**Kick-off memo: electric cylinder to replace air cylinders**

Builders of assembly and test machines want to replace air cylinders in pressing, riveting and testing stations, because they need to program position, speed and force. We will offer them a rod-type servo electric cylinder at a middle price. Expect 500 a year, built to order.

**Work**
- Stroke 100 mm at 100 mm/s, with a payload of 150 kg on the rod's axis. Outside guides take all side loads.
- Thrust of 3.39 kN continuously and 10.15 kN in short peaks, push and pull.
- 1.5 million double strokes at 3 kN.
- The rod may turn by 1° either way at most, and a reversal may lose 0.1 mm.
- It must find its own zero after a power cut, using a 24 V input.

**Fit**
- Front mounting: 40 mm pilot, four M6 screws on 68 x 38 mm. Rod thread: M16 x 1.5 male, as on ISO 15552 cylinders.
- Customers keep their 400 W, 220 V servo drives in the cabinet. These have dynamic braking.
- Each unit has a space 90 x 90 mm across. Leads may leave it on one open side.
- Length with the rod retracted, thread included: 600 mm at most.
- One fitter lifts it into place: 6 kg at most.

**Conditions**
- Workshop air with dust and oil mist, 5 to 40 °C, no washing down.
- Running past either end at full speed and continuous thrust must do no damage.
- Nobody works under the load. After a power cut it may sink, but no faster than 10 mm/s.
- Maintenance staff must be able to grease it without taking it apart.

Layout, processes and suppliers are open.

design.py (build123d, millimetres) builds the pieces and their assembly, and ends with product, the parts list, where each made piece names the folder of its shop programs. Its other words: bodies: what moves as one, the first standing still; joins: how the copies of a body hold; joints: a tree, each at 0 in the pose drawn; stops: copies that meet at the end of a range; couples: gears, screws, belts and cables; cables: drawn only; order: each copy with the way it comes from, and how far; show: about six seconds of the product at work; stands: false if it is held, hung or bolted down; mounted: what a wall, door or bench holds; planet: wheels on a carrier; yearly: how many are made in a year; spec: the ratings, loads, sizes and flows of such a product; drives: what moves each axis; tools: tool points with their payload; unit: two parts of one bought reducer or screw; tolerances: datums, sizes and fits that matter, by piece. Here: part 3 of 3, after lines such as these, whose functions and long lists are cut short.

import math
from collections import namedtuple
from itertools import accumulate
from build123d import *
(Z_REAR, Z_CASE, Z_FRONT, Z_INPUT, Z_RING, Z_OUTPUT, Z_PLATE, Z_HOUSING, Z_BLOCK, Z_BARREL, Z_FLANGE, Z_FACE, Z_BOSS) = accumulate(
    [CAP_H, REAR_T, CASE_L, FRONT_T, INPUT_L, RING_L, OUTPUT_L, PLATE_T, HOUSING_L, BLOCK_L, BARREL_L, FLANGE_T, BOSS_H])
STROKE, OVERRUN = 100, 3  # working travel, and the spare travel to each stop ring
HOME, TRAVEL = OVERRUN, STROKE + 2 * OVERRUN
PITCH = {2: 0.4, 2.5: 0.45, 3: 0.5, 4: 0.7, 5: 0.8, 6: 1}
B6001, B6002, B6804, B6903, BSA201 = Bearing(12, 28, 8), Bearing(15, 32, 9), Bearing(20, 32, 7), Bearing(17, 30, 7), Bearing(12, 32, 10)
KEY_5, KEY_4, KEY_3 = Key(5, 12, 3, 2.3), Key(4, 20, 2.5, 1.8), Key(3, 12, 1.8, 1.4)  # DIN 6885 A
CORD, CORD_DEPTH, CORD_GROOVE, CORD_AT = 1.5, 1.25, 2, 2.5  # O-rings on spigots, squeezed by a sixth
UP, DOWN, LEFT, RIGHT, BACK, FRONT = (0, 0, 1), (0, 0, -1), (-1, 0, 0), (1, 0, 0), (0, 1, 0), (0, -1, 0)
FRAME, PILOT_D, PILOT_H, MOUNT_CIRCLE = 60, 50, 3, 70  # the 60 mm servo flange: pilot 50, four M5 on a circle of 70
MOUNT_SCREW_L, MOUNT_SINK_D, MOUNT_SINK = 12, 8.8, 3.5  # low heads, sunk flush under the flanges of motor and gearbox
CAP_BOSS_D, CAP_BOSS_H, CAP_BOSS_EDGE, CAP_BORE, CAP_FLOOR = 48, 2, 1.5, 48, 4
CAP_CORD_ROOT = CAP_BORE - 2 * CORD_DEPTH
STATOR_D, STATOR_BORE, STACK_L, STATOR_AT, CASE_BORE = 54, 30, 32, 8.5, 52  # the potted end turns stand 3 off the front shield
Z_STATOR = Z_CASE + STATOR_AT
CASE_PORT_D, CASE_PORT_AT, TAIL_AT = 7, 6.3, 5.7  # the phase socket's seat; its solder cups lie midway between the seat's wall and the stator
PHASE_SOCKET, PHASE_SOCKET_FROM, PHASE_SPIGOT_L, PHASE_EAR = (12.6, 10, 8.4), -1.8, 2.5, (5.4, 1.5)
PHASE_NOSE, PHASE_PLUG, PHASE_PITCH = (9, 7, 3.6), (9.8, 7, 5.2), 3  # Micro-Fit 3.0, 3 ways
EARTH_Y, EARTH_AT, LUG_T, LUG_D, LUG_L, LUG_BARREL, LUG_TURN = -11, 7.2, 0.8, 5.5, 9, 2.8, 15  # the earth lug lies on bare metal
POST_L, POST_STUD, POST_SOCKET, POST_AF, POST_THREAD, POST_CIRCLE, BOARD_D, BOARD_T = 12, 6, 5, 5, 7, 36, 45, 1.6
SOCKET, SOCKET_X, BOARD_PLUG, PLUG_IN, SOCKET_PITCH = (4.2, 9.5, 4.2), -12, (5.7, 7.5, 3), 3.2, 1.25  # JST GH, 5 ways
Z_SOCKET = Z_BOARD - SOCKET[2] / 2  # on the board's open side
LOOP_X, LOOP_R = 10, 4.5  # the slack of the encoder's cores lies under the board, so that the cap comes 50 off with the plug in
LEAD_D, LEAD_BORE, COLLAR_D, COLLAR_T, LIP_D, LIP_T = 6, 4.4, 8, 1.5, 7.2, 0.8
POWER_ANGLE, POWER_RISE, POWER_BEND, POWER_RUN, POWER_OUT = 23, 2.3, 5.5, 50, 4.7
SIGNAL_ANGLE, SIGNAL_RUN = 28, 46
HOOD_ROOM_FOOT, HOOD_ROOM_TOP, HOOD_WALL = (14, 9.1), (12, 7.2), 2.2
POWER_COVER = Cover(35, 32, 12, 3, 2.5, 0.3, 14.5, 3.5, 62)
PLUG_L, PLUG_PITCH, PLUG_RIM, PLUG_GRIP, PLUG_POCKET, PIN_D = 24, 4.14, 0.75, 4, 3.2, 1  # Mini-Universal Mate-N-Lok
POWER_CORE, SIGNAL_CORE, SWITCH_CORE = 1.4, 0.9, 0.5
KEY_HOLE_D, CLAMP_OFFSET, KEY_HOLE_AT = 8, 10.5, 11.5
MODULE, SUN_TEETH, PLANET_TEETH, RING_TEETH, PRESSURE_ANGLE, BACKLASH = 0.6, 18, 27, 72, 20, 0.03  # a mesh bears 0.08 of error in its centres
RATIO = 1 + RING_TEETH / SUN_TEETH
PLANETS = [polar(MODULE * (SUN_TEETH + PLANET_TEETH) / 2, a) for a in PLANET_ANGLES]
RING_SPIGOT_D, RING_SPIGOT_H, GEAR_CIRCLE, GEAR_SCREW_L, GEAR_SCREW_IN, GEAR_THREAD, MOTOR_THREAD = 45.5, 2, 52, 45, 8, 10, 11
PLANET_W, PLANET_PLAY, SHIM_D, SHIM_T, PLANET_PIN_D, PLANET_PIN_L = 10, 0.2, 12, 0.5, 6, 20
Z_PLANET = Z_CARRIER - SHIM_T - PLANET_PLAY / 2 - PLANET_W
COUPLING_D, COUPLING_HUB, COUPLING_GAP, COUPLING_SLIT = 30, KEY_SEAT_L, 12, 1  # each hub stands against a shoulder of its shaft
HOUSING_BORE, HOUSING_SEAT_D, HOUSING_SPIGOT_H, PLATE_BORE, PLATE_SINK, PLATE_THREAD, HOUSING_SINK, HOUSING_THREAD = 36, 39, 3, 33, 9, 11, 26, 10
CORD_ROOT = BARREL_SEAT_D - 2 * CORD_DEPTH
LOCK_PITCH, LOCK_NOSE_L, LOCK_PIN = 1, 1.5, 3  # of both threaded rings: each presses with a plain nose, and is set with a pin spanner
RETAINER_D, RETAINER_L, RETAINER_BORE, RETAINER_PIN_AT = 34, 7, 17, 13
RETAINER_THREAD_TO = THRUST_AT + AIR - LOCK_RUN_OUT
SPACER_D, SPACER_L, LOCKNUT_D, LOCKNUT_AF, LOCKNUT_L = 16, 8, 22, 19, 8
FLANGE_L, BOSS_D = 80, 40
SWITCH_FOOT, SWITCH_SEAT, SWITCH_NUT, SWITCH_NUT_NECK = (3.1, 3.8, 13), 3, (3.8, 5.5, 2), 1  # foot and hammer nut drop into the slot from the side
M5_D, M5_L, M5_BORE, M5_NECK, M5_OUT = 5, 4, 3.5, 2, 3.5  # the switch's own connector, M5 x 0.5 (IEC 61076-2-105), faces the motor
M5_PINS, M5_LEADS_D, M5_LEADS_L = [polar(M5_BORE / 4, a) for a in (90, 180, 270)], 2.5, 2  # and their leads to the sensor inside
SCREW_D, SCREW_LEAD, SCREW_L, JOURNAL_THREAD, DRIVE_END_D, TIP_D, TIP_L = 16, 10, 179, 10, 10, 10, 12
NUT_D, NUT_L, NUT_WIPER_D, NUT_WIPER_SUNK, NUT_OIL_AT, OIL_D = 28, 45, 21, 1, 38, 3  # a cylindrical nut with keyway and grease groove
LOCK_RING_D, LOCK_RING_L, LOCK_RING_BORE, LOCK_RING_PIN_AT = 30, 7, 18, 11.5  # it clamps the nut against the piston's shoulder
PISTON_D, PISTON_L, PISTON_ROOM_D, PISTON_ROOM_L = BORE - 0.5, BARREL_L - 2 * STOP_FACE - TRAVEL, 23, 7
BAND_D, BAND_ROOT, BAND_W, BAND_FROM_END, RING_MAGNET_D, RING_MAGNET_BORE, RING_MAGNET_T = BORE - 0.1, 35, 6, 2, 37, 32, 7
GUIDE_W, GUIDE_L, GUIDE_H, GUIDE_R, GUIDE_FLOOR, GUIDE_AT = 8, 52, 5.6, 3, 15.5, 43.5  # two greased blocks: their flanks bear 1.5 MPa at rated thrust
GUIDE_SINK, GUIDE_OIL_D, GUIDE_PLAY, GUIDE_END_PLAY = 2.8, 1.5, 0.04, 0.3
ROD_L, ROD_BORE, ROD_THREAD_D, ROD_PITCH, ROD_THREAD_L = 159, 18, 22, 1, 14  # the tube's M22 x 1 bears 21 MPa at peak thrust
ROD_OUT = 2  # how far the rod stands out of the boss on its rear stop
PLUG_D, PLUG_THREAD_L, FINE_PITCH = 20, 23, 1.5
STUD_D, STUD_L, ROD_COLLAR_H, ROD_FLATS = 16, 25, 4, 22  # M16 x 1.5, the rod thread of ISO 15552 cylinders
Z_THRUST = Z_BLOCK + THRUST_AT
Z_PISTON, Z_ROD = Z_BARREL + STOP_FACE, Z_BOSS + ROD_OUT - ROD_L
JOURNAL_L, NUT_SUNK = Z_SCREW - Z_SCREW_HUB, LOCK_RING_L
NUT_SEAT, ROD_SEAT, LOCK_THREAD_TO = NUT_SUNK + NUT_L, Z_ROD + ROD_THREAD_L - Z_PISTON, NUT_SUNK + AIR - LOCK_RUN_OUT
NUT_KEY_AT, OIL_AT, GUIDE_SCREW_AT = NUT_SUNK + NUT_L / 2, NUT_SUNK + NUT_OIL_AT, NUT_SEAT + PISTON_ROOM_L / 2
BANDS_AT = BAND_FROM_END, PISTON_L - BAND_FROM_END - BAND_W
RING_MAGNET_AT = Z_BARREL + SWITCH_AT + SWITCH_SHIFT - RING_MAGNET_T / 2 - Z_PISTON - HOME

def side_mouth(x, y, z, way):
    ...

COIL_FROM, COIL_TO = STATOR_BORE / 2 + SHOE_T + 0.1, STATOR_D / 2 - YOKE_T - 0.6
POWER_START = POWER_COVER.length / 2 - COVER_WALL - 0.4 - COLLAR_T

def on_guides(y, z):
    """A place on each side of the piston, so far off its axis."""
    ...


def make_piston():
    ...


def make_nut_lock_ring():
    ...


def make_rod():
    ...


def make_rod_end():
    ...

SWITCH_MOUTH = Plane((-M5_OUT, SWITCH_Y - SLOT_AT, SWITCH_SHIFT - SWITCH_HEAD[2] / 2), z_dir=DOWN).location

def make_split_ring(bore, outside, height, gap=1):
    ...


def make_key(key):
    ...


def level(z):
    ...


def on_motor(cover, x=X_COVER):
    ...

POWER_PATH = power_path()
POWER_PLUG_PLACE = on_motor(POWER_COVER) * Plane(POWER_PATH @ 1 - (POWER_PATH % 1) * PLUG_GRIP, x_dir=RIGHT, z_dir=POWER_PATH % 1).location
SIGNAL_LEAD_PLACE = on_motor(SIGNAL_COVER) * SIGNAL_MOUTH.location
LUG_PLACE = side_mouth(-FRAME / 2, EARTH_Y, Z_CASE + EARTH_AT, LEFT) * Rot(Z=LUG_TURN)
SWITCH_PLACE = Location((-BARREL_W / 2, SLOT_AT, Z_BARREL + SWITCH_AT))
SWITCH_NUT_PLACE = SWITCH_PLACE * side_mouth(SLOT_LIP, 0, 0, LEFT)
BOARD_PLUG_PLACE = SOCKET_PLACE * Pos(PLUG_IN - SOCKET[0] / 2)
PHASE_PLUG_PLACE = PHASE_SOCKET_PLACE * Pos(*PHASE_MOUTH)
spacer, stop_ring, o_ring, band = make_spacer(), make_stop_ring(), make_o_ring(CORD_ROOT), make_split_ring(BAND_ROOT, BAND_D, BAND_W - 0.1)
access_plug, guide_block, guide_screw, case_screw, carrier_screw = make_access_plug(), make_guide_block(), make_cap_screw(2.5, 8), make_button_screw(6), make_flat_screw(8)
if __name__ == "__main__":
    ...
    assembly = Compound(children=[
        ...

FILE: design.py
        level(Z_PISTON) * Rot(Z=180) * make_piston(),  # Piston-1
        side_mouth(0, KEY_4.sunk - NUT_D / 2, Z_PISTON + NUT_KEY_AT, FRONT) * make_key(KEY_4),  # Nut key-1
        level(Z_PISTON) * make_nut_lock_ring(),  # Nut lock ring-1
        *[level(Z_PISTON + z + 0.05) * Rot(Z=180) * band for z in BANDS_AT],  # Guide band
        level(Z_PISTON + RING_MAGNET_AT + 0.05) * make_split_ring(RING_MAGNET_BORE, RING_MAGNET_D, RING_MAGNET_T - 0.1),  # Ring magnet-1
        *[place * guide_block for place in on_guides(GUIDE_FLOOR, Z_PISTON + GUIDE_AT)],  # Guide block
        *[place * guide_screw for place in on_guides(GUIDE_FLOOR + GUIDE_H - GUIDE_SINK, Z_PISTON + GUIDE_SCREW_AT)],  # Guide screw
        level(Z_ROD) * make_rod(),  # Rod-1
        level(Z_BOSS + ROD_OUT) * make_rod_end(),  # Rod end-1
    ])

# ================================================================ product
BLACK, MOTOR_GREY, BARREL_GREY = "#3a383c anodised aluminium", "#b4b6d2 anodised aluminium", "#c0c2dc anodised aluminium"
MOTOR = "frameless servo motor 54 x 32, 400 W, 220 V, 2.8 A, 1.27 N m, peak 3.8 N m, 3000 rpm"
BALL_SCREW_SET = "ball screw and cylindrical nut 16 x 10, nut 28 x 45 with keyway, thread 179 long, 10.8 kN, static 23.5 kN, ends machined"
THRUST_BEARING = "screw support bearing BSA 201, angular contact 60 degrees, 12 x 32 x 10, 11.8 kN, static 21 kN, for back-to-back pairs"
NEEDLE_BEARING = "drawn cup needle bearing HK0609, 6 x 10 x 9"
COUPLING = "jaw coupling 30 x 40, 12.5 N m, peak 25 N m"
SWITCH = "magnetic cylinder switch for a T-slot, 24 V PNP, 2.8 mT, with keyed M5 connector, 3 pins"


def made(name, material, finish, **more):
    return {name: {"folder": name.lower().replace(" ", "_"), "material": material, "finish": finish, **more}}


def bought(name, what, material=None, finish=None, grams=None, **more):
    return {name: {"bought": what, **{k: v for k, v in dict(material=material, finish=finish, grams=grams).items() if v}, **more}}


def thread(male, d, pitch, start, end):
    along = lambda p: list(p) if isinstance(p, tuple) else [0, 0, p]
    return {"male": male, "d": d, "pitch": pitch, "from": along(start), "to": along(end)}


def copies(name, *numbers):
    return [f"{name}-{n}" for n in numbers]


def put(*names, way=None, travel=40, **more):
    return {"put": [n if n[0] == "@" or n[-1].isdigit() else n + "-1" for n in names], **({"from": list(way), "travel": travel} if way else {}), **more}


def core(d, finish, *points):
    """One core of a lead, through (place, direction) pairs."""
    return {"d": d, "finish": finish, "through": [["frame", list(Vector(p)), list(Vector(way))] for p, way in points]}


def along_power_lead(across, out):
    """Places and directions in the power lead's sheath, from the cover to the plug's contacts, for a core that lies so far off its middle."""
    frame, rise = Plane(on_motor(POWER_COVER)), POWER_COVER.length / 2 + POWER_RISE - POWER_START
    bend = math.radians(90 - POWER_ANGLE) * POWER_BEND
    for run in (0, rise, rise + bend / 2, rise + bend, POWER_PATH.length):
        place, way = POWER_PATH @ (run / POWER_PATH.length), POWER_PATH % (run / POWER_PATH.length)
        place = frame.from_local_coords(place + Vector(across, -way.Z * out, way.Y * out))
        yield place, frame.from_local_coords(way) - frame.origin


def phase_cores(k, across, out, finish):
    """One phase: the winding's end to the socket, and the core from the phase plug to the power plug."""
    y, z = k * PHASE_PITCH, Z_CASE + TAIL_AT
    return (core(POWER_CORE, finish, ((-COIL_TO, y, z), LEFT), ((PHASE_SPIGOT_L - FRAME / 2, y, z), LEFT)),
            core(POWER_CORE, finish, (PHASE_PLUG_PLACE.position + (0, y, PHASE_PLUG[1]), UP), *along_power_lead(across, out)))


def signal_core(k, finish):
    """From the board's plug, whose first way lies toward +y, round the loop in the cap, up through its window and along the sheath."""
    frame, y, low = Plane(SIGNAL_LEAD_PLACE), (2 - k) * SOCKET_PITCH, Z_SOCKET - 2 * LOOP_R
    across, up = [(-1.3, -0.6), (-0.8, 0.9), (0, -0.6), (0.8, 0.9), (1.3, -0.6)][k]
    return core(SIGNAL_CORE, finish, (BOARD_PLUG_PLACE.position + (BOARD_PLUG[0], y, 0), RIGHT), ((LOOP_X, y, Z_SOCKET), RIGHT), ((LOOP_X + LOOP_R, y, low + LOOP_R), DOWN),
                ((LOOP_X, y, low), LEFT), ((SOCKET_X, y, low), LEFT), ((-CAP_BORE / 2, y, Z_SOCKET), Vector(-1, 0, 1).normalized()),
                *((frame.from_local_coords((across, up, z)), frame.z_dir) for z in (-HOOD_WALL - COLLAR_T, SIGNAL_RUN + PLUG_GRIP)))


def switch_core(pin, finish):
    frame = Plane(SWITCH_PLACE * SWITCH_MOUTH)
    return core(SWITCH_CORE, finish, *((frame.from_local_coords((*pin, -depth)), UP) for depth in (M5_NECK, M5_NECK + M5_LEADS_L)))


CLAMP_THREAD = [thread(False, 4, PITCH[4], (COUPLING_SLIT / 2, -CLAMP_OFFSET, COUPLING_HUB / 2), (CLAMP_OFFSET, -CLAMP_OFFSET, COUPLING_HUB / 2))]
LUG_END = Plane(LUG_PLACE)
MOTOR_NM, MOTOR_PEAK_NM, MOTOR_RPM, EFFICIENCY = 1.27, 3.8, 3000, 0.85
THRUST_N, PEAK_N = (round(1000 * torque * RATIO * 2 * math.pi / SCREW_LEAD * EFFICIENCY, -1) for torque in (MOTOR_NM, MOTOR_PEAK_NM))
SPEED = MOTOR_RPM / 60 / RATIO * SCREW_LEAD
TIP = [0, 0, Z_BOSS + ROD_OUT + ROD_COLLAR_H + STUD_L]

product = {
    "name": "Inline servo electric cylinder with planetary gearbox",
    "yearly": 500,
    "pieces": {
        **made("Encoder cap", "aluminium 6063-T6", MOTOR_GREY),
        **made("Rear shield", "aluminium 6061-T6", MOTOR_GREY),
        **made("Motor case", "aluminium 6063-T6", MOTOR_GREY),
        **made("Front shield", "aluminium 6061-T6", MOTOR_GREY),
        **made("Motor shaft", "alloy steel 42CrMo4", "ground steel"),
        **made("Magnet holder", "brass C360", "brass"),
        **made("Encoder board", "FR4", "green"),
        **made("Power cover", "PA6-GF30 V0", "#b4b6d2 plastic"),
        **made("Signal cover", "PA6-GF30 V0", "#b4b6d2 plastic"),
        **made("Power gasket", "rubber NBR", "#4f8fc0 rubber"),
        **made("Signal gasket", "rubber NBR", "#4f8fc0 rubber"),
        **made("Input adapter", "aluminium 6061-T6", BLACK),
        **made("Input hub", "alloy steel 42CrMo4", "steel"),
        **made("Sun", "case-hardening steel 16MnCr5", "steel"),
        **made("Planet", "case-hardening steel 16MnCr5", "steel"),
        **made("Ring gear", "alloy steel 42CrMo4", "nickel"),
        **made("Carrier", "alloy steel 42CrMo4", "steel"),
        **made("Carrier plate", "alloy steel 42CrMo4", "steel"),
        **made("Output housing", "aluminium 6061-T6", BLACK),
        **made("Adapter plate", "aluminium 6061-T6", BLACK),
        **made("Coupling housing", "aluminium 6061-T6", BLACK),
        **made("Bearing block", "aluminium 6061-T6", BLACK, threads=[thread(False, RETAINER_D, LOCK_PITCH, -HOUSING_SPIGOT_H, RETAINER_THREAD_TO)]),
        **made("Retaining ring", "steel C45", "blackened steel", threads=[thread(True, RETAINER_D, LOCK_PITCH, 0, RETAINER_L - LOCK_NOSE_L)]),
        **made("Spacer", "steel C45", "ground steel"),
        **made("Stop ring", "TPU", "#d8b45a rubber"),
        **made("Barrel", "aluminium 6063-T6", BARREL_GREY),
        **made("Front flange", "aluminium 6061-T6", BLACK),
        **made("Rod bush", "phosphor bronze", "bronze"),
        **made("Tip block", "acetal (POM)", "white plastic"),
        **made("Piston", "aluminium 6061-T6", "aluminium", threads=[thread(False, LOCK_RING_D, LOCK_PITCH, 0, LOCK_THREAD_TO), thread(False, ROD_THREAD_D, ROD_PITCH, NUT_SEAT + PISTON_ROOM_L, ROD_SEAT)]),
        **made("Nut lock ring", "steel C45", "blackened steel", threads=[thread(True, LOCK_RING_D, LOCK_PITCH, 0, LOCK_RING_L - LOCK_NOSE_L)]),
        **made("Guide block", "acetal (POM)", "white plastic"),
        **made("Rod", "steel C45", "chrome", threads=[thread(True, ROD_THREAD_D, ROD_PITCH, 0, ROD_THREAD_L - 2 * ROD_PITCH), thread(False, PLUG_D, FINE_PITCH, ROD_L - PLUG_THREAD_L - 3, ROD_L)]),
        **made("Rod end", "steel C45", "nickel", threads=[thread(True, PLUG_D, FINE_PITCH, -PLUG_THREAD_L, -2 * FINE_PITCH), thread(True, STUD_D, FINE_PITCH, ROD_COLLAR_H + 2 * FINE_PITCH, ROD_COLLAR_H + STUD_L)]),
        **bought("Stator stack", MOTOR, "laminated silicon steel", "steel", 225),
        **bought("Stator windings", MOTOR, "copper, potted", "copper", 115),
        **bought("Rotor", MOTOR, "steel ring with neodymium magnets", "nickel", 100),
        **bought("Motor rear bearing inner", "BEARING 6001"), **bought("Motor rear bearing outer", "BEARING 6001"),
        **bought("Motor front bearing inner", "BEARING 6002"), **bought("Motor front bearing outer", "BEARING 6002"),
        **bought("Input bearing inner", "BEARING 6804"), **bought("Input bearing outer", "BEARING 6804"),
        **bought("Output bearing inner", "BEARING 6903"), **bought("Output bearing outer", "BEARING 6903"),
        **bought("Thrust bearing inner", THRUST_BEARING, "bearing steel", "bright steel", 11), **bought("Thrust bearing outer", THRUST_BEARING, "bearing steel", "bright steel", 29),
        **bought("Needle cup", NEEDLE_BEARING, "case-hardened sheet steel", "bright steel", 1.38), **bought("Needles", NEEDLE_BEARING, "bearing steel 100Cr6 needles in a steel cage", "bright steel", 1.12),
        **bought("Wave washer", "wave spring washer for bearing 6001, 27.6 x 23 x 0.3, 2.2 high when free, 25 N at 1.4", "spring steel", "bright steel", 0.43, flexible=True),
        **bought("Motor shaft seal", "rotary shaft seal 15 x 24 x 4, nbr", "rubber", "black rubber", 2),
        **bought("Dust seal", "rotary shaft seal 16 x 24 x 4, nbr", "rubber", "black rubber", 2),
        **bought("Rod wiper", "rod wiper seal 25 x 33 x 5, polyurethane in a steel case, press-in", "polyurethane rubber", "#3a36a8 rubber", 4),
        **bought("Access plug", "ribbed rubber pull plug for an 8 mm hole", "rubber", "black rubber", 0.4),
        **bought("O ring", f"ORING {CORD_ROOT}x{CORD}"), **bought("Cap O ring", f"ORING {CAP_CORD_ROOT}x{CORD}"),
        **bought("Encoder magnet", "neodymium disc magnet 6 x 2.5, magnetised across", "neodymium", "nickel", 0.5),
        **bought("Board socket", "JST GH socket SM05B-GHS-TB, 5 ways, 1 A", "PA6", "white plastic", 0.3),
        **bought("Board plug", "JST GH plug GHR-05V-S, 5 ways, keyed, 1 A", "PA6", "white plastic", 0.2),
        **bought("Standoff", "male-female hexagon standoff M2.5 x 12 + 6, 5 across flats, brass", "brass", "brass", 2,
                 threads=[thread(True, 2.5, PITCH[2.5], -1.5 * PITCH[2.5], -POST_STUD), thread(False, 2.5, PITCH[2.5], POST_L, POST_L - POST_SOCKET)]),
        **bought("Phase socket", "angled motor socket, 3 ways at 3 mm, keyed, 600 V 8.5 A, with solder cups", "PA6", "black plastic", 1.5),
        **bought("Phase plug", "Micro-Fit 3.0 plug 43645-0300, 3 ways, keyed, 600 V 8.5 A", "PA6", "black plastic", 0.7),
        **bought("Earth lug", "bare ring terminal 0.5 mm2, M3", "copper, tinned", "tin", 0.3),
        **bought("Earth washer", "serrated lock washer DIN 6798 A 3.2", "spring steel", "zinc steel", 0.06),
        **bought("Power lead", "sheath of the motor lead, 6 mm PVC with moulded grommet, for 4 x 0.5 mm2", "rubber", "#b4b6d2 rubber", 4),
        **bought("Signal lead", "sheath of the encoder lead, 6 mm shielded PVC with moulded collar, for 2 pairs", "rubber", "#b4b6d2 rubber", 3),
        **bought("Power plug", "Mini-Universal Mate-N-Lok plug, 4 ways, keyed, 600 V 9 A", "PA6", "#b4b6d2 plastic", 3),
        **bought("Signal plug", "Mini-Universal Mate-N-Lok plug, 9 ways, keyed", "PA6", "#b4b6d2 plastic", 5),
        **bought("Input bore circlip", "bore snap ring SB 32 without lugs, 2.3 x 1.5, groove 33.2 x 1.6", "spring steel", "blackened spring steel", 2.4),
        **bought("Output bore circlip", "bore circlip DIN 472 30 x 1.2, groove 31.4 x 1.3", "spring steel", "blackened spring steel", 2),
        **bought("Input shaft circlip", "shaft circlip DIN 471 20 x 1.2, groove 19 x 1.3", "spring steel", "blackened spring steel", 1.3),
        **bought("Output shaft circlip", "shaft circlip DIN 471 17 x 1, groove 16.2 x 1.1", "spring steel", "blackened spring steel", 0.8),
        **bought("Tip circlip", "shaft circlip DIN 471 10 x 1, groove 9.6 x 1.1", "spring steel", "blackened spring steel", 0.4),
        **bought("Planet pin", "hardened dowel pin 6 m6 x 20, steel, ISO 8734", "hardened steel, 60 HRC", "ground steel", 4.4),
        **bought("Dowel", "hardened dowel pin 3 m6 x 8, steel, ISO 8734", "hardened steel, 60 HRC", "ground steel", 0.44),
        **bought("Planet shim", "shim ring 6 x 12 x 0.5, steel, DIN 988", "steel strip, cold rolled", "steel", 0.33),
        **bought("Carrier key", "parallel key DIN6885 A 5 x 5 x 12, steel C45", "steel C45", "bright steel", 2.1),
        **bought("Screw key", "parallel key DIN6885 A 3 x 3 x 12, steel C45", "steel C45", "bright steel", 0.8),
        **bought("Nut key", "parallel key DIN6885 A 4 x 4 x 20, steel C45", "steel C45", "bright steel", 2.4),
        **bought("Gearbox coupling hub", f"clamp hub, bore 14 with keyway, of a {COUPLING}", "aluminium", "aluminium", 23, threads=CLAMP_THREAD),
        **bought("Screw coupling hub", f"clamp hub, bore 10 with keyway, of a {COUPLING}", "aluminium", "aluminium", 26, threads=CLAMP_THREAD),
        **bought("Coupling spider", f"spider, polyurethane 98 Shore A, of a {COUPLING}", "polyurethane rubber", "red rubber", 6),

        **bought("Locknut", "bearing locknut M12 x 1, self-locking, 19 across flats", "steel C45", "blackened steel", 14, threads=[thread(False, BSA201.bore, 1, 0, LOCKNUT_L)]),
        **bought("Ball screw", BALL_SCREW_SET, "bearing steel", "bright steel", 320,
                 threads=[thread(True, SCREW_D, SCREW_LEAD, 0, SCREW_L), thread(True, BSA201.bore, 1, -JOURNAL_L, JOURNAL_THREAD - JOURNAL_L)]),
        **bought("Ball nut", BALL_SCREW_SET, "bearing steel", "grey steel", 130, threads=[thread(False, SCREW_D, SCREW_LEAD, NUT_WIPER_SUNK, NUT_L - NUT_WIPER_SUNK)]),
        **bought("Guide band", "split guide band 38 x 35 x 6, bronze-filled PTFE", "PTFE", "brown plastic", 3, flexible=True),
        **bought("Ring magnet", "split ring magnet 37 x 32 x 7, rubber-bonded neodymium, 0.65 T, magnetised along its axis", "rubber-bonded neodymium", "black rubber", 9),
        **bought("Breather plug", "flush breather plug M6, sintered bronze", "sintered bronze", "bronze", 0.8,
                 threads=[thread(True, 6, PITCH[6], 0, -5)]),
        **bought("Home switch", SWITCH, "PA6", "#6d6b78 plastic", 1.5),
        **bought("Switch nut", "hammer nut M2 for a 4 mm switch slot", "steel", "zinc steel", 0.3, threads=[thread(False, 2, PITCH[2], SWITCH_NUT_NECK, -SWITCH_NUT[2])]),
        **bought("Switch plug", SWITCH, "PA6", "#6d6b78 plastic", 0.2),
        **bought("Switch screw", "ISO4762 M2x6"), **bought("Carrier screw", "ISO10642 M3x8"),
        **bought("Earth screw", "ISO7380 M3x6"), **bought("Socket screw", "ISO7380 M3x6"), **bought("Guide screw", "ISO4762 M2.5x8"),
        **bought("Board screw", "ISO4762 M2.5x6"), **bought("Cover screw", "ISO4762 M2.5x10", finish="zinc steel"),
        **bought("Shield screw", "ISO4762 M3x12", finish="zinc steel"), **bought("Encoder cap screw", "ISO4762 M3x35", finish="zinc steel"),
        **bought("Clamp screw", "ISO4762 M4x12"), **bought("Housing screw", "ISO4762 M4x40"), **bought("Gearbox screw", f"ISO4762 M4x{GEAR_SCREW_L}"),
        **bought("Mounting screw", f"low head socket cap screw DIN 7984 M5x{MOUNT_SCREW_L}, 8.8", "steel", "blackened steel", 3, threads=[thread(True, 5, PITCH[5], 0, -MOUNT_SCREW_L)]),
        **bought("Plate screw", "ISO4762 M5x16"),
        **bought("Flange screw", "ISO4762 M6x20", finish="blackened steel"), **bought("Block screw", "ISO4762 M6x35"),
    },
    "bodies": {
        "frame": ["Barrel-1"],
        "rod": ["Rod-1", "Rod end-1", "Piston-1", "Ball nut-1", "Nut key-1", "Nut lock ring-1", "Ring magnet-1", *copies("Guide block", 1, 2), *copies("Guide screw", 1, 2), *copies("Guide band", 1, 2)],
        "screw": ["Ball screw-1", "Tip block-1", "Tip circlip-1", "Locknut-1", *copies("Spacer", 1, 2), *copies("Thrust bearing inner", 1, 2), "Screw key-1", "Screw coupling hub-1",
                  "Coupling spider-1", "Gearbox coupling hub-1", *copies("Clamp screw", 3, 4), "Carrier key-1", "Carrier-1", "Carrier plate-1", "Output shaft circlip-1",
                  *copies("Carrier screw", 1, 2, 3), *copies("Output bearing inner", 1, 2), *copies("Planet pin", 1, 2, 3), *copies("Planet shim", *range(1, 7)), *copies("Needles", 1, 2, 3)],
        "rotor": ["Motor shaft-1", "Rotor-1", "Motor rear bearing inner-1", "Motor front bearing inner-1", "Magnet holder-1", "Encoder magnet-1", "Input hub-1",
                  *copies("Clamp screw", 1, 2), "Input bearing inner-1", "Input shaft circlip-1", "Sun-1"],
        **{f"planet {n}": [f"Planet-{n}", f"Needle cup-{n}"] for n in (1, 2, 3)},
    },
    # Every screw is set with thread locker, and the motor's shields on flange sealant. Spigots, threads and the earth lug's seat are masked
    # in anodising, so that all housings share the earth. Gears, screw, bush and guide grooves are greased as they go together.
    "joins": [
        ["Stator stack-1", "Motor case-1", "glue"], ["Rotor-1", "Motor shaft-1", "glue"], ["Magnet holder-1", "Motor shaft-1", "glue"], ["Encoder magnet-1", "Magnet holder-1", "glue"],
        ["Motor rear bearing inner-1", "Motor shaft-1", "press"], ["Motor front bearing inner-1", "Motor shaft-1", "press"], ["Motor shaft seal-1", "Front shield-1", "press"],
        ["Board socket-1", "Encoder board-1", "solder"], ["Signal lead-1", "Signal cover-1", "snap"],
        ["Switch plug-1", "Home switch-1", "glue"],  # potted in by the switch's maker
        ["Board plug-1", "Board socket-1", "press"], ["Phase plug-1", "Phase socket-1", "press"],  # each latches in its socket
        ["Power plug-1", "Power lead-1", "crimp"], ["Signal plug-1", "Signal lead-1", "crimp"],  # by their contacts, on the cores
        *[[f"{clip} circlip-1", seat, "snap"] for clip, seat in (("Input bore", "Input adapter-1"), ("Input shaft", "Input hub-1"), ("Output bore", "Output housing-1"), ("Output shaft", "Carrier-1"), ("Tip", "Ball screw-1"))],
        *[[f"Access plug-{n}", seat, "press"] for n, seat in enumerate(["Input adapter-1", "Coupling housing-1", "Coupling housing-1"], 1)],
        ["Input hub-1", "Motor shaft-1", "clamp"], ["Sun-1", "Input hub-1", "press"], ["Input bearing inner-1", "Input hub-1", "press"],
        *[[f"Needle cup-{n}", f"Planet-{n}", "press"] for n in (1, 2, 3)],
        *[[f"Planet pin-{n}", other, "press"] for n in (1, 2, 3) for other in ("Carrier-1", "Carrier plate-1")],
        *[[ring, "Carrier-1", "press"] for ring in copies("Output bearing inner", 1, 2)],
        ["Gearbox coupling hub-1", "Carrier-1", "clamp"], ["Screw coupling hub-1", "Ball screw-1", "clamp"],
        *[[f"Dowel-{n}", holder, "press"] for n, holder in enumerate(["Input adapter-1", "Output housing-1", "Coupling housing-1", "Coupling housing-1", "Barrel-1", "Barrel-1"], 1)],
        ["Dust seal-1", "Bearing block-1", "press"], ["Stop ring-1", "Bearing block-1", "snap"], ["Stop ring-2", "Front flange-1", "snap"],
        ["Rod bush-1", "Front flange-1", "press"], ["Rod wiper-1", "Front flange-1", "press"],
        # screwed home on thread locker
        ["Rod end-1", "Rod-1", "glue"], ["Rod-1", "Piston-1", "glue"], ["Nut lock ring-1", "Piston-1", "glue"], ["Retaining ring-1", "Bearing block-1", "glue"],
    ],
    # The planet pins' holes are drilled and reamed in line, with the plate screwed onto its carrier; the two are marked across one post and stay a pair
    "tolerances": {"together": [["Carrier", "Carrier plate"]]},
    "joints": [
        {"name": "stroke", "type": "slide", "on": "frame", "moves": "rod", "at": [0, 0, Z_FACE], "axis": list(UP), "range": [0, TRAVEL]},
        {"name": "screw", "type": "hinge", "on": "frame", "moves": "screw", "at": [0, 0, Z_THRUST + BSA201.width], "axis": list(UP)},
        {"name": "rotor", "type": "hinge", "on": "frame", "moves": "rotor", "at": [0, 0, Z_STATOR + STACK_L / 2], "axis": list(UP)},
        *[{"name": f"planet {n}", "type": "hinge", "on": "screw", "moves": f"planet {n}", "at": [x, y, Z_PLANET + PLANET_W / 2], "axis": list(UP)} for n, (x, y) in enumerate(PLANETS, 1)],
    ],
    "stops": [{"joint": "stroke", "at": 0, "between": ["Piston-1", "Stop ring-1"]}, {"joint": "stroke", "at": TRAVEL, "between": ["Piston-1", "Stop ring-2"]}],
    "couples": [
        {"follows": "screw", "drive": "stroke", "ratio": -360 / SCREW_LEAD, "between": ["Ball screw-1", "Ball nut-1"], "unit": True},
        *[{"follows": f"planet {n}", "drive": "screw", "ratio": -RING_TEETH / PLANET_TEETH, "between": [f"Planet-{n}", "Ring gear-1"], "planet": True} for n in (1, 2, 3)],
        {"follows": "rotor", "drive": "screw", "ratio": RATIO, "between": ["Sun-1", "Planet-1"], "planet": True},
    ],
    # The motor's rated torque gives 3.4 kN at 100 mm/s, and its peak 10.1 kN, half of what nut and thrust bearings bear at rest; the coupling then carries 19 N m.
    # At rated thrust the bearings last 42 million turns and the nut 32; under the payload both last twelve times as long.
    "drives": [{"joint": "stroke", "by": ["Stator stack-1", "Rotor-1"], "rated": THRUST_N, "peak": PEAK_N, "speed": SPEED, "brake": False}],
    "tools": [{"on": "Rod end-1", "at": TIP, "payload_kg": 150}],
    # The servo drive stands in the machine's cabinet behind a 6 A breaker and a contactor, and trips on overcurrent and overload. Its two-channel
    # stop input ramps the motor down and then removes the torque. There is no fan and no holding brake: on a stop, a trip or a power cut the drive's
    # dynamic brake shorts the windings, and the payload sinks at about 4 mm/s. A load that hangs over people takes the motor's brake version.
    # Motor rail: from the drive, 3 x 220 V, 2.8 A, 8.4 A at the peak: power plug, three cores of 0.5 mm2, phase plug and socket, stator windings; the fourth core earths the case at its lug.
    # Encoder rail: from the drive, 5 V, 0.1 A: signal plug, cores for 5 V, 0 V, RS-485 A and B and the shield, board plug, ways 1 to 5 of socket J1 on the encoder board.
    # Switch rail: from the drive's inputs, 24 V, 10 mA: a stock M5 cordset from the cabinet screws onto the switch plug; its pins for 24 V, the output and 0 V lead to the home switch.
    "cables": [
        *phase_cores(-1, 0.8, 0.8, "red rubber"), *phase_cores(0, -0.8, -0.8, "white rubber"), *phase_cores(1, -0.8, 0.8, "black rubber"),
        core(POWER_CORE, "green rubber", (LUG_END.from_local_coords((LUG_L, 0, LUG_BARREL / 2 + 0.1)), LUG_END.x_dir),
             (PHASE_PLUG_PLACE.position + (PHASE_PLUG[2] / 2, -PHASE_PLUG[0] / 2 - POWER_CORE, PHASE_PLUG[1]), Vector(-1, 2, 3).normalized()), *along_power_lead(0.8, -0.8)),
        *[signal_core(k, f"{colour} rubber") for k, colour in enumerate(("red", "black", "blue", "white", "grey"))],
        *[switch_core(pin, f"{colour} rubber") for pin, colour in zip(M5_PINS, ("brown", "black", "blue"))],
    ],
    "order": [
        {"group": "gland", "steps": [put("Front flange"), put("Rod bush", way=DOWN), put("Stop ring-2", way=DOWN), put("O ring-2", way=DOWN), put("Rod wiper", way=UP)]},
        {"group": "ram", "steps": [
            put("Ball screw", "Ball nut"), put("Piston", way=UP, travel=200), put("Nut key", way=FRONT), put("Nut lock ring", way=DOWN, travel=80),
            put("Ring magnet", in_place="opened"), put(*copies("Guide band", 1, 2), in_place="opened"),
            *[put(f"Guide {part}-{n}", way=way) for n, way in ((1, BACK), (2, FRONT)) for part in ("block", "screw")],
            put("Tip block", way=UP), put("Tip circlip", way=UP), put("Rod", way=UP, travel=140), put("Rod end", way=UP)]},
        {"group": "barrel", "steps": [put("Barrel"), put("Dowel-5", way=DOWN), put("Dowel-6", way=UP), put("Breather plug", way=LEFT)]},
        {"group": "housing", "steps": [put("Coupling housing"), put("Dowel-3", way=DOWN), put("Dowel-4", way=UP)]},
        *[{"group": f"planet {n}", "steps": [put(f"Planet-{n}"), put(f"Needle cup-{n}", f"Needles-{n}", way=DOWN)]} for n in (1, 2, 3)],
        {"group": "carrier", "steps": [
            put("Carrier"), put(*copies("Planet pin", 1, 2, 3), way=DOWN),  # onto an anvil under the carrier's far face
            put(*copies("Planet shim", 1, 2, 3), way=DOWN), *[put(f"@planet {n}", way=DOWN) for n in (1, 2, 3)],
            put(*copies("Planet shim", 4, 5, 6), way=DOWN), put("Carrier plate", way=DOWN), put(*copies("Carrier screw", 1, 2, 3), way=DOWN)]},  # the carrier's own plate, mark on mark
        {"group": "output", "steps": [
            put("Output housing"), put("Dowel-2", way=DOWN), *[put(f"Output bearing inner-{n}", f"Output bearing outer-{n}", way=DOWN) for n in (2, 1)], put("Output bore circlip", way=DOWN),
            put("@carrier", way=DOWN, travel=70), put("Output shaft circlip", way=UP), put("Carrier key", way=BACK), put("Gearbox coupling hub", way=UP), put("Clamp screw-3", way=LEFT)]},
        {"group": "hub", "steps": [put("Input hub"), put("Sun", way=UP), put("Clamp screw-2", way=RIGHT)]},
        {"group": "input", "steps": [
            put("Input adapter"), put("Dowel-1", way=UP), put("Input bearing inner", "Input bearing outer", way=UP), put("Input bore circlip", way=UP), put("@hub", way=DOWN, travel=70),
            put("Input shaft circlip", way=UP)]},
        {"group": "rotor", "steps": [
            put("Motor shaft"), put("Rotor", way=DOWN, travel=70), put("Motor rear bearing inner", "Motor rear bearing outer", way=DOWN),
            put("Motor front bearing inner", "Motor front bearing outer", way=UP, travel=50)]},
        {"group": "front", "steps": [put("Front shield"), put("Motor shaft seal", way=DOWN)]},
        {"group": "rear", "steps": [put("Rear shield"), put("Wave washer", way=UP), put("Cap O ring", way=DOWN), put(*copies("Standoff", 1, 2, 3), way=DOWN)]},
        {"group": "board", "steps": [put("Encoder board"), put("Board socket", way=DOWN)]},
        {"group": "power lead", "steps": [put("Power lead"), put("Power plug", way=Plane(POWER_PLUG_PLACE).z_dir)]},
        {"group": "signal outlet", "steps": [put("Signal lead"), put("Signal cover", way=Plane(SIGNAL_LEAD_PLACE).z_dir, travel=70), put("Signal plug", way=Plane(SIGNAL_LEAD_PLACE).z_dir)]},
        # The signal lead's cores, with the board plug on them, go through gasket and window into the cap
        {"group": "cap", "steps": [put("Encoder cap"), put("Signal gasket", way=LEFT), put("@signal outlet", way=LEFT), put(*copies("Cover screw", 3, 4), way=LEFT, travel=15)]},
        {"group": "motor", "steps": [
            put("Motor case"), put("Stator stack", "Stator windings", way=UP, travel=60),
            put("Phase socket", way=LEFT), put("Socket screw", way=LEFT),  # the winding's ends are soldered to it through the case's open rear end
            put("@rear", way=DOWN), put(*copies("Shield screw", 1, 2, 3, 4), way=DOWN), put("@rotor", way=UP, travel=80),
            put("@front", way=UP, travel=50), put(*copies("Shield screw", 5, 6, 7, 8), way=UP), put("Magnet holder", way=DOWN), put("Encoder magnet", way=DOWN), put("@board", way=DOWN),
            put(*copies("Board screw", 1, 2, 3), way=DOWN),
            put("Board plug", way=RIGHT, travel=10), put("@cap", way=DOWN), put(*copies("Encoder cap screw", 1, 2, 3, 4), way=DOWN),  # plugged in the open, with the cap held beside it
            put("Power gasket", way=LEFT), put("Phase plug", way=UP, travel=15), put("Earth lug", way=LEFT), put("@power lead", way=LEFT),  # plug, lug and lead come as one harness
            put("Earth washer", way=LEFT), put("Earth screw", way=LEFT), put("Power cover", way=LEFT, travel=15), put(*copies("Cover screw", 1, 2), way=LEFT, travel=15)]},
        put("Bearing block"), put("Dust seal", way=UP), *[put(f"Thrust bearing inner-{n}", f"Thrust bearing outer-{n}", way=DOWN) for n in (2, 1)], put("Retaining ring", way=DOWN),
        put("Stop ring-1", way=UP), put("O ring-1", way=UP), put("Spacer-1", way=UP), put("@ram", way=UP, travel=80), put("Spacer-2", way=DOWN), put("Locknut", way=DOWN),
        put("@barrel", way=UP, travel=270), put(*copies("Block screw", 1, 2, 3, 4), way=DOWN), put("@gland", way=UP, travel=70), put(*copies("Flange screw", 1, 2, 3, 4), way=UP),
        put("Screw key", way=BACK), put("Screw coupling hub", way=DOWN), put("Clamp screw-4", way=RIGHT), put("Coupling spider", way=DOWN),
        put("@housing", way=DOWN, travel=60), put(*copies("Housing screw", 1, 2, 3, 4), way=DOWN, travel=70), put("Adapter plate", way=DOWN), put(*copies("Plate screw", 1, 2, 3, 4), way=DOWN),
        put("@output", way=DOWN, travel=60), put(*copies("Mounting screw", 5, 6, 7, 8), way=DOWN), put(*copies("Access plug", 2, 3), way=RIGHT), put("Ring gear", way=DOWN), put("@input", way=DOWN),
        put(*copies("Gearbox screw", 1, 2, 3, 4), way=DOWN, travel=70), put("@motor", way=DOWN), put(*copies("Mounting screw", 1, 2, 3, 4), way=DOWN, travel=120),
        put("Clamp screw-1", way=LEFT), put("Access plug", way=LEFT),  # the hub's other screw is tightened through the same hole, half a turn on
        put("Switch nut", way=LEFT, turn={"at": list(SWITCH_NUT_PLACE.position), "axis": list(LEFT), "angle": 90}), put("Home switch", "Switch plug", way=LEFT), put("Switch screw", way=LEFT),
    ],
    "show": [{"move": {"stroke": HOME + 80}, "seconds": 1.2}, {"move": {"stroke": HOME + STROKE}, "seconds": 1.2, "steady": True}, {"move": {"stroke": HOME + 50}, "seconds": 1},
             {"move": {"stroke": HOME + STROKE}, "seconds": 1}, {"move": {"stroke": HOME}, "seconds": 1.6}],
    "stands": False,
    "mounted": ["Front flange-1"],
    "spec": {
        "grams": 5000,
        "size": [None, FLANGE_L, TIP[2]],
        "volts": 220, "watts": 400,
        "mates": [["Rod end-1", "M16x1.5"]],
        "loads": [{"on": "Rod end-1", "newtons": PEAK_N, "way": list(way), "at": TIP} for way in (DOWN, UP)],
    },
}
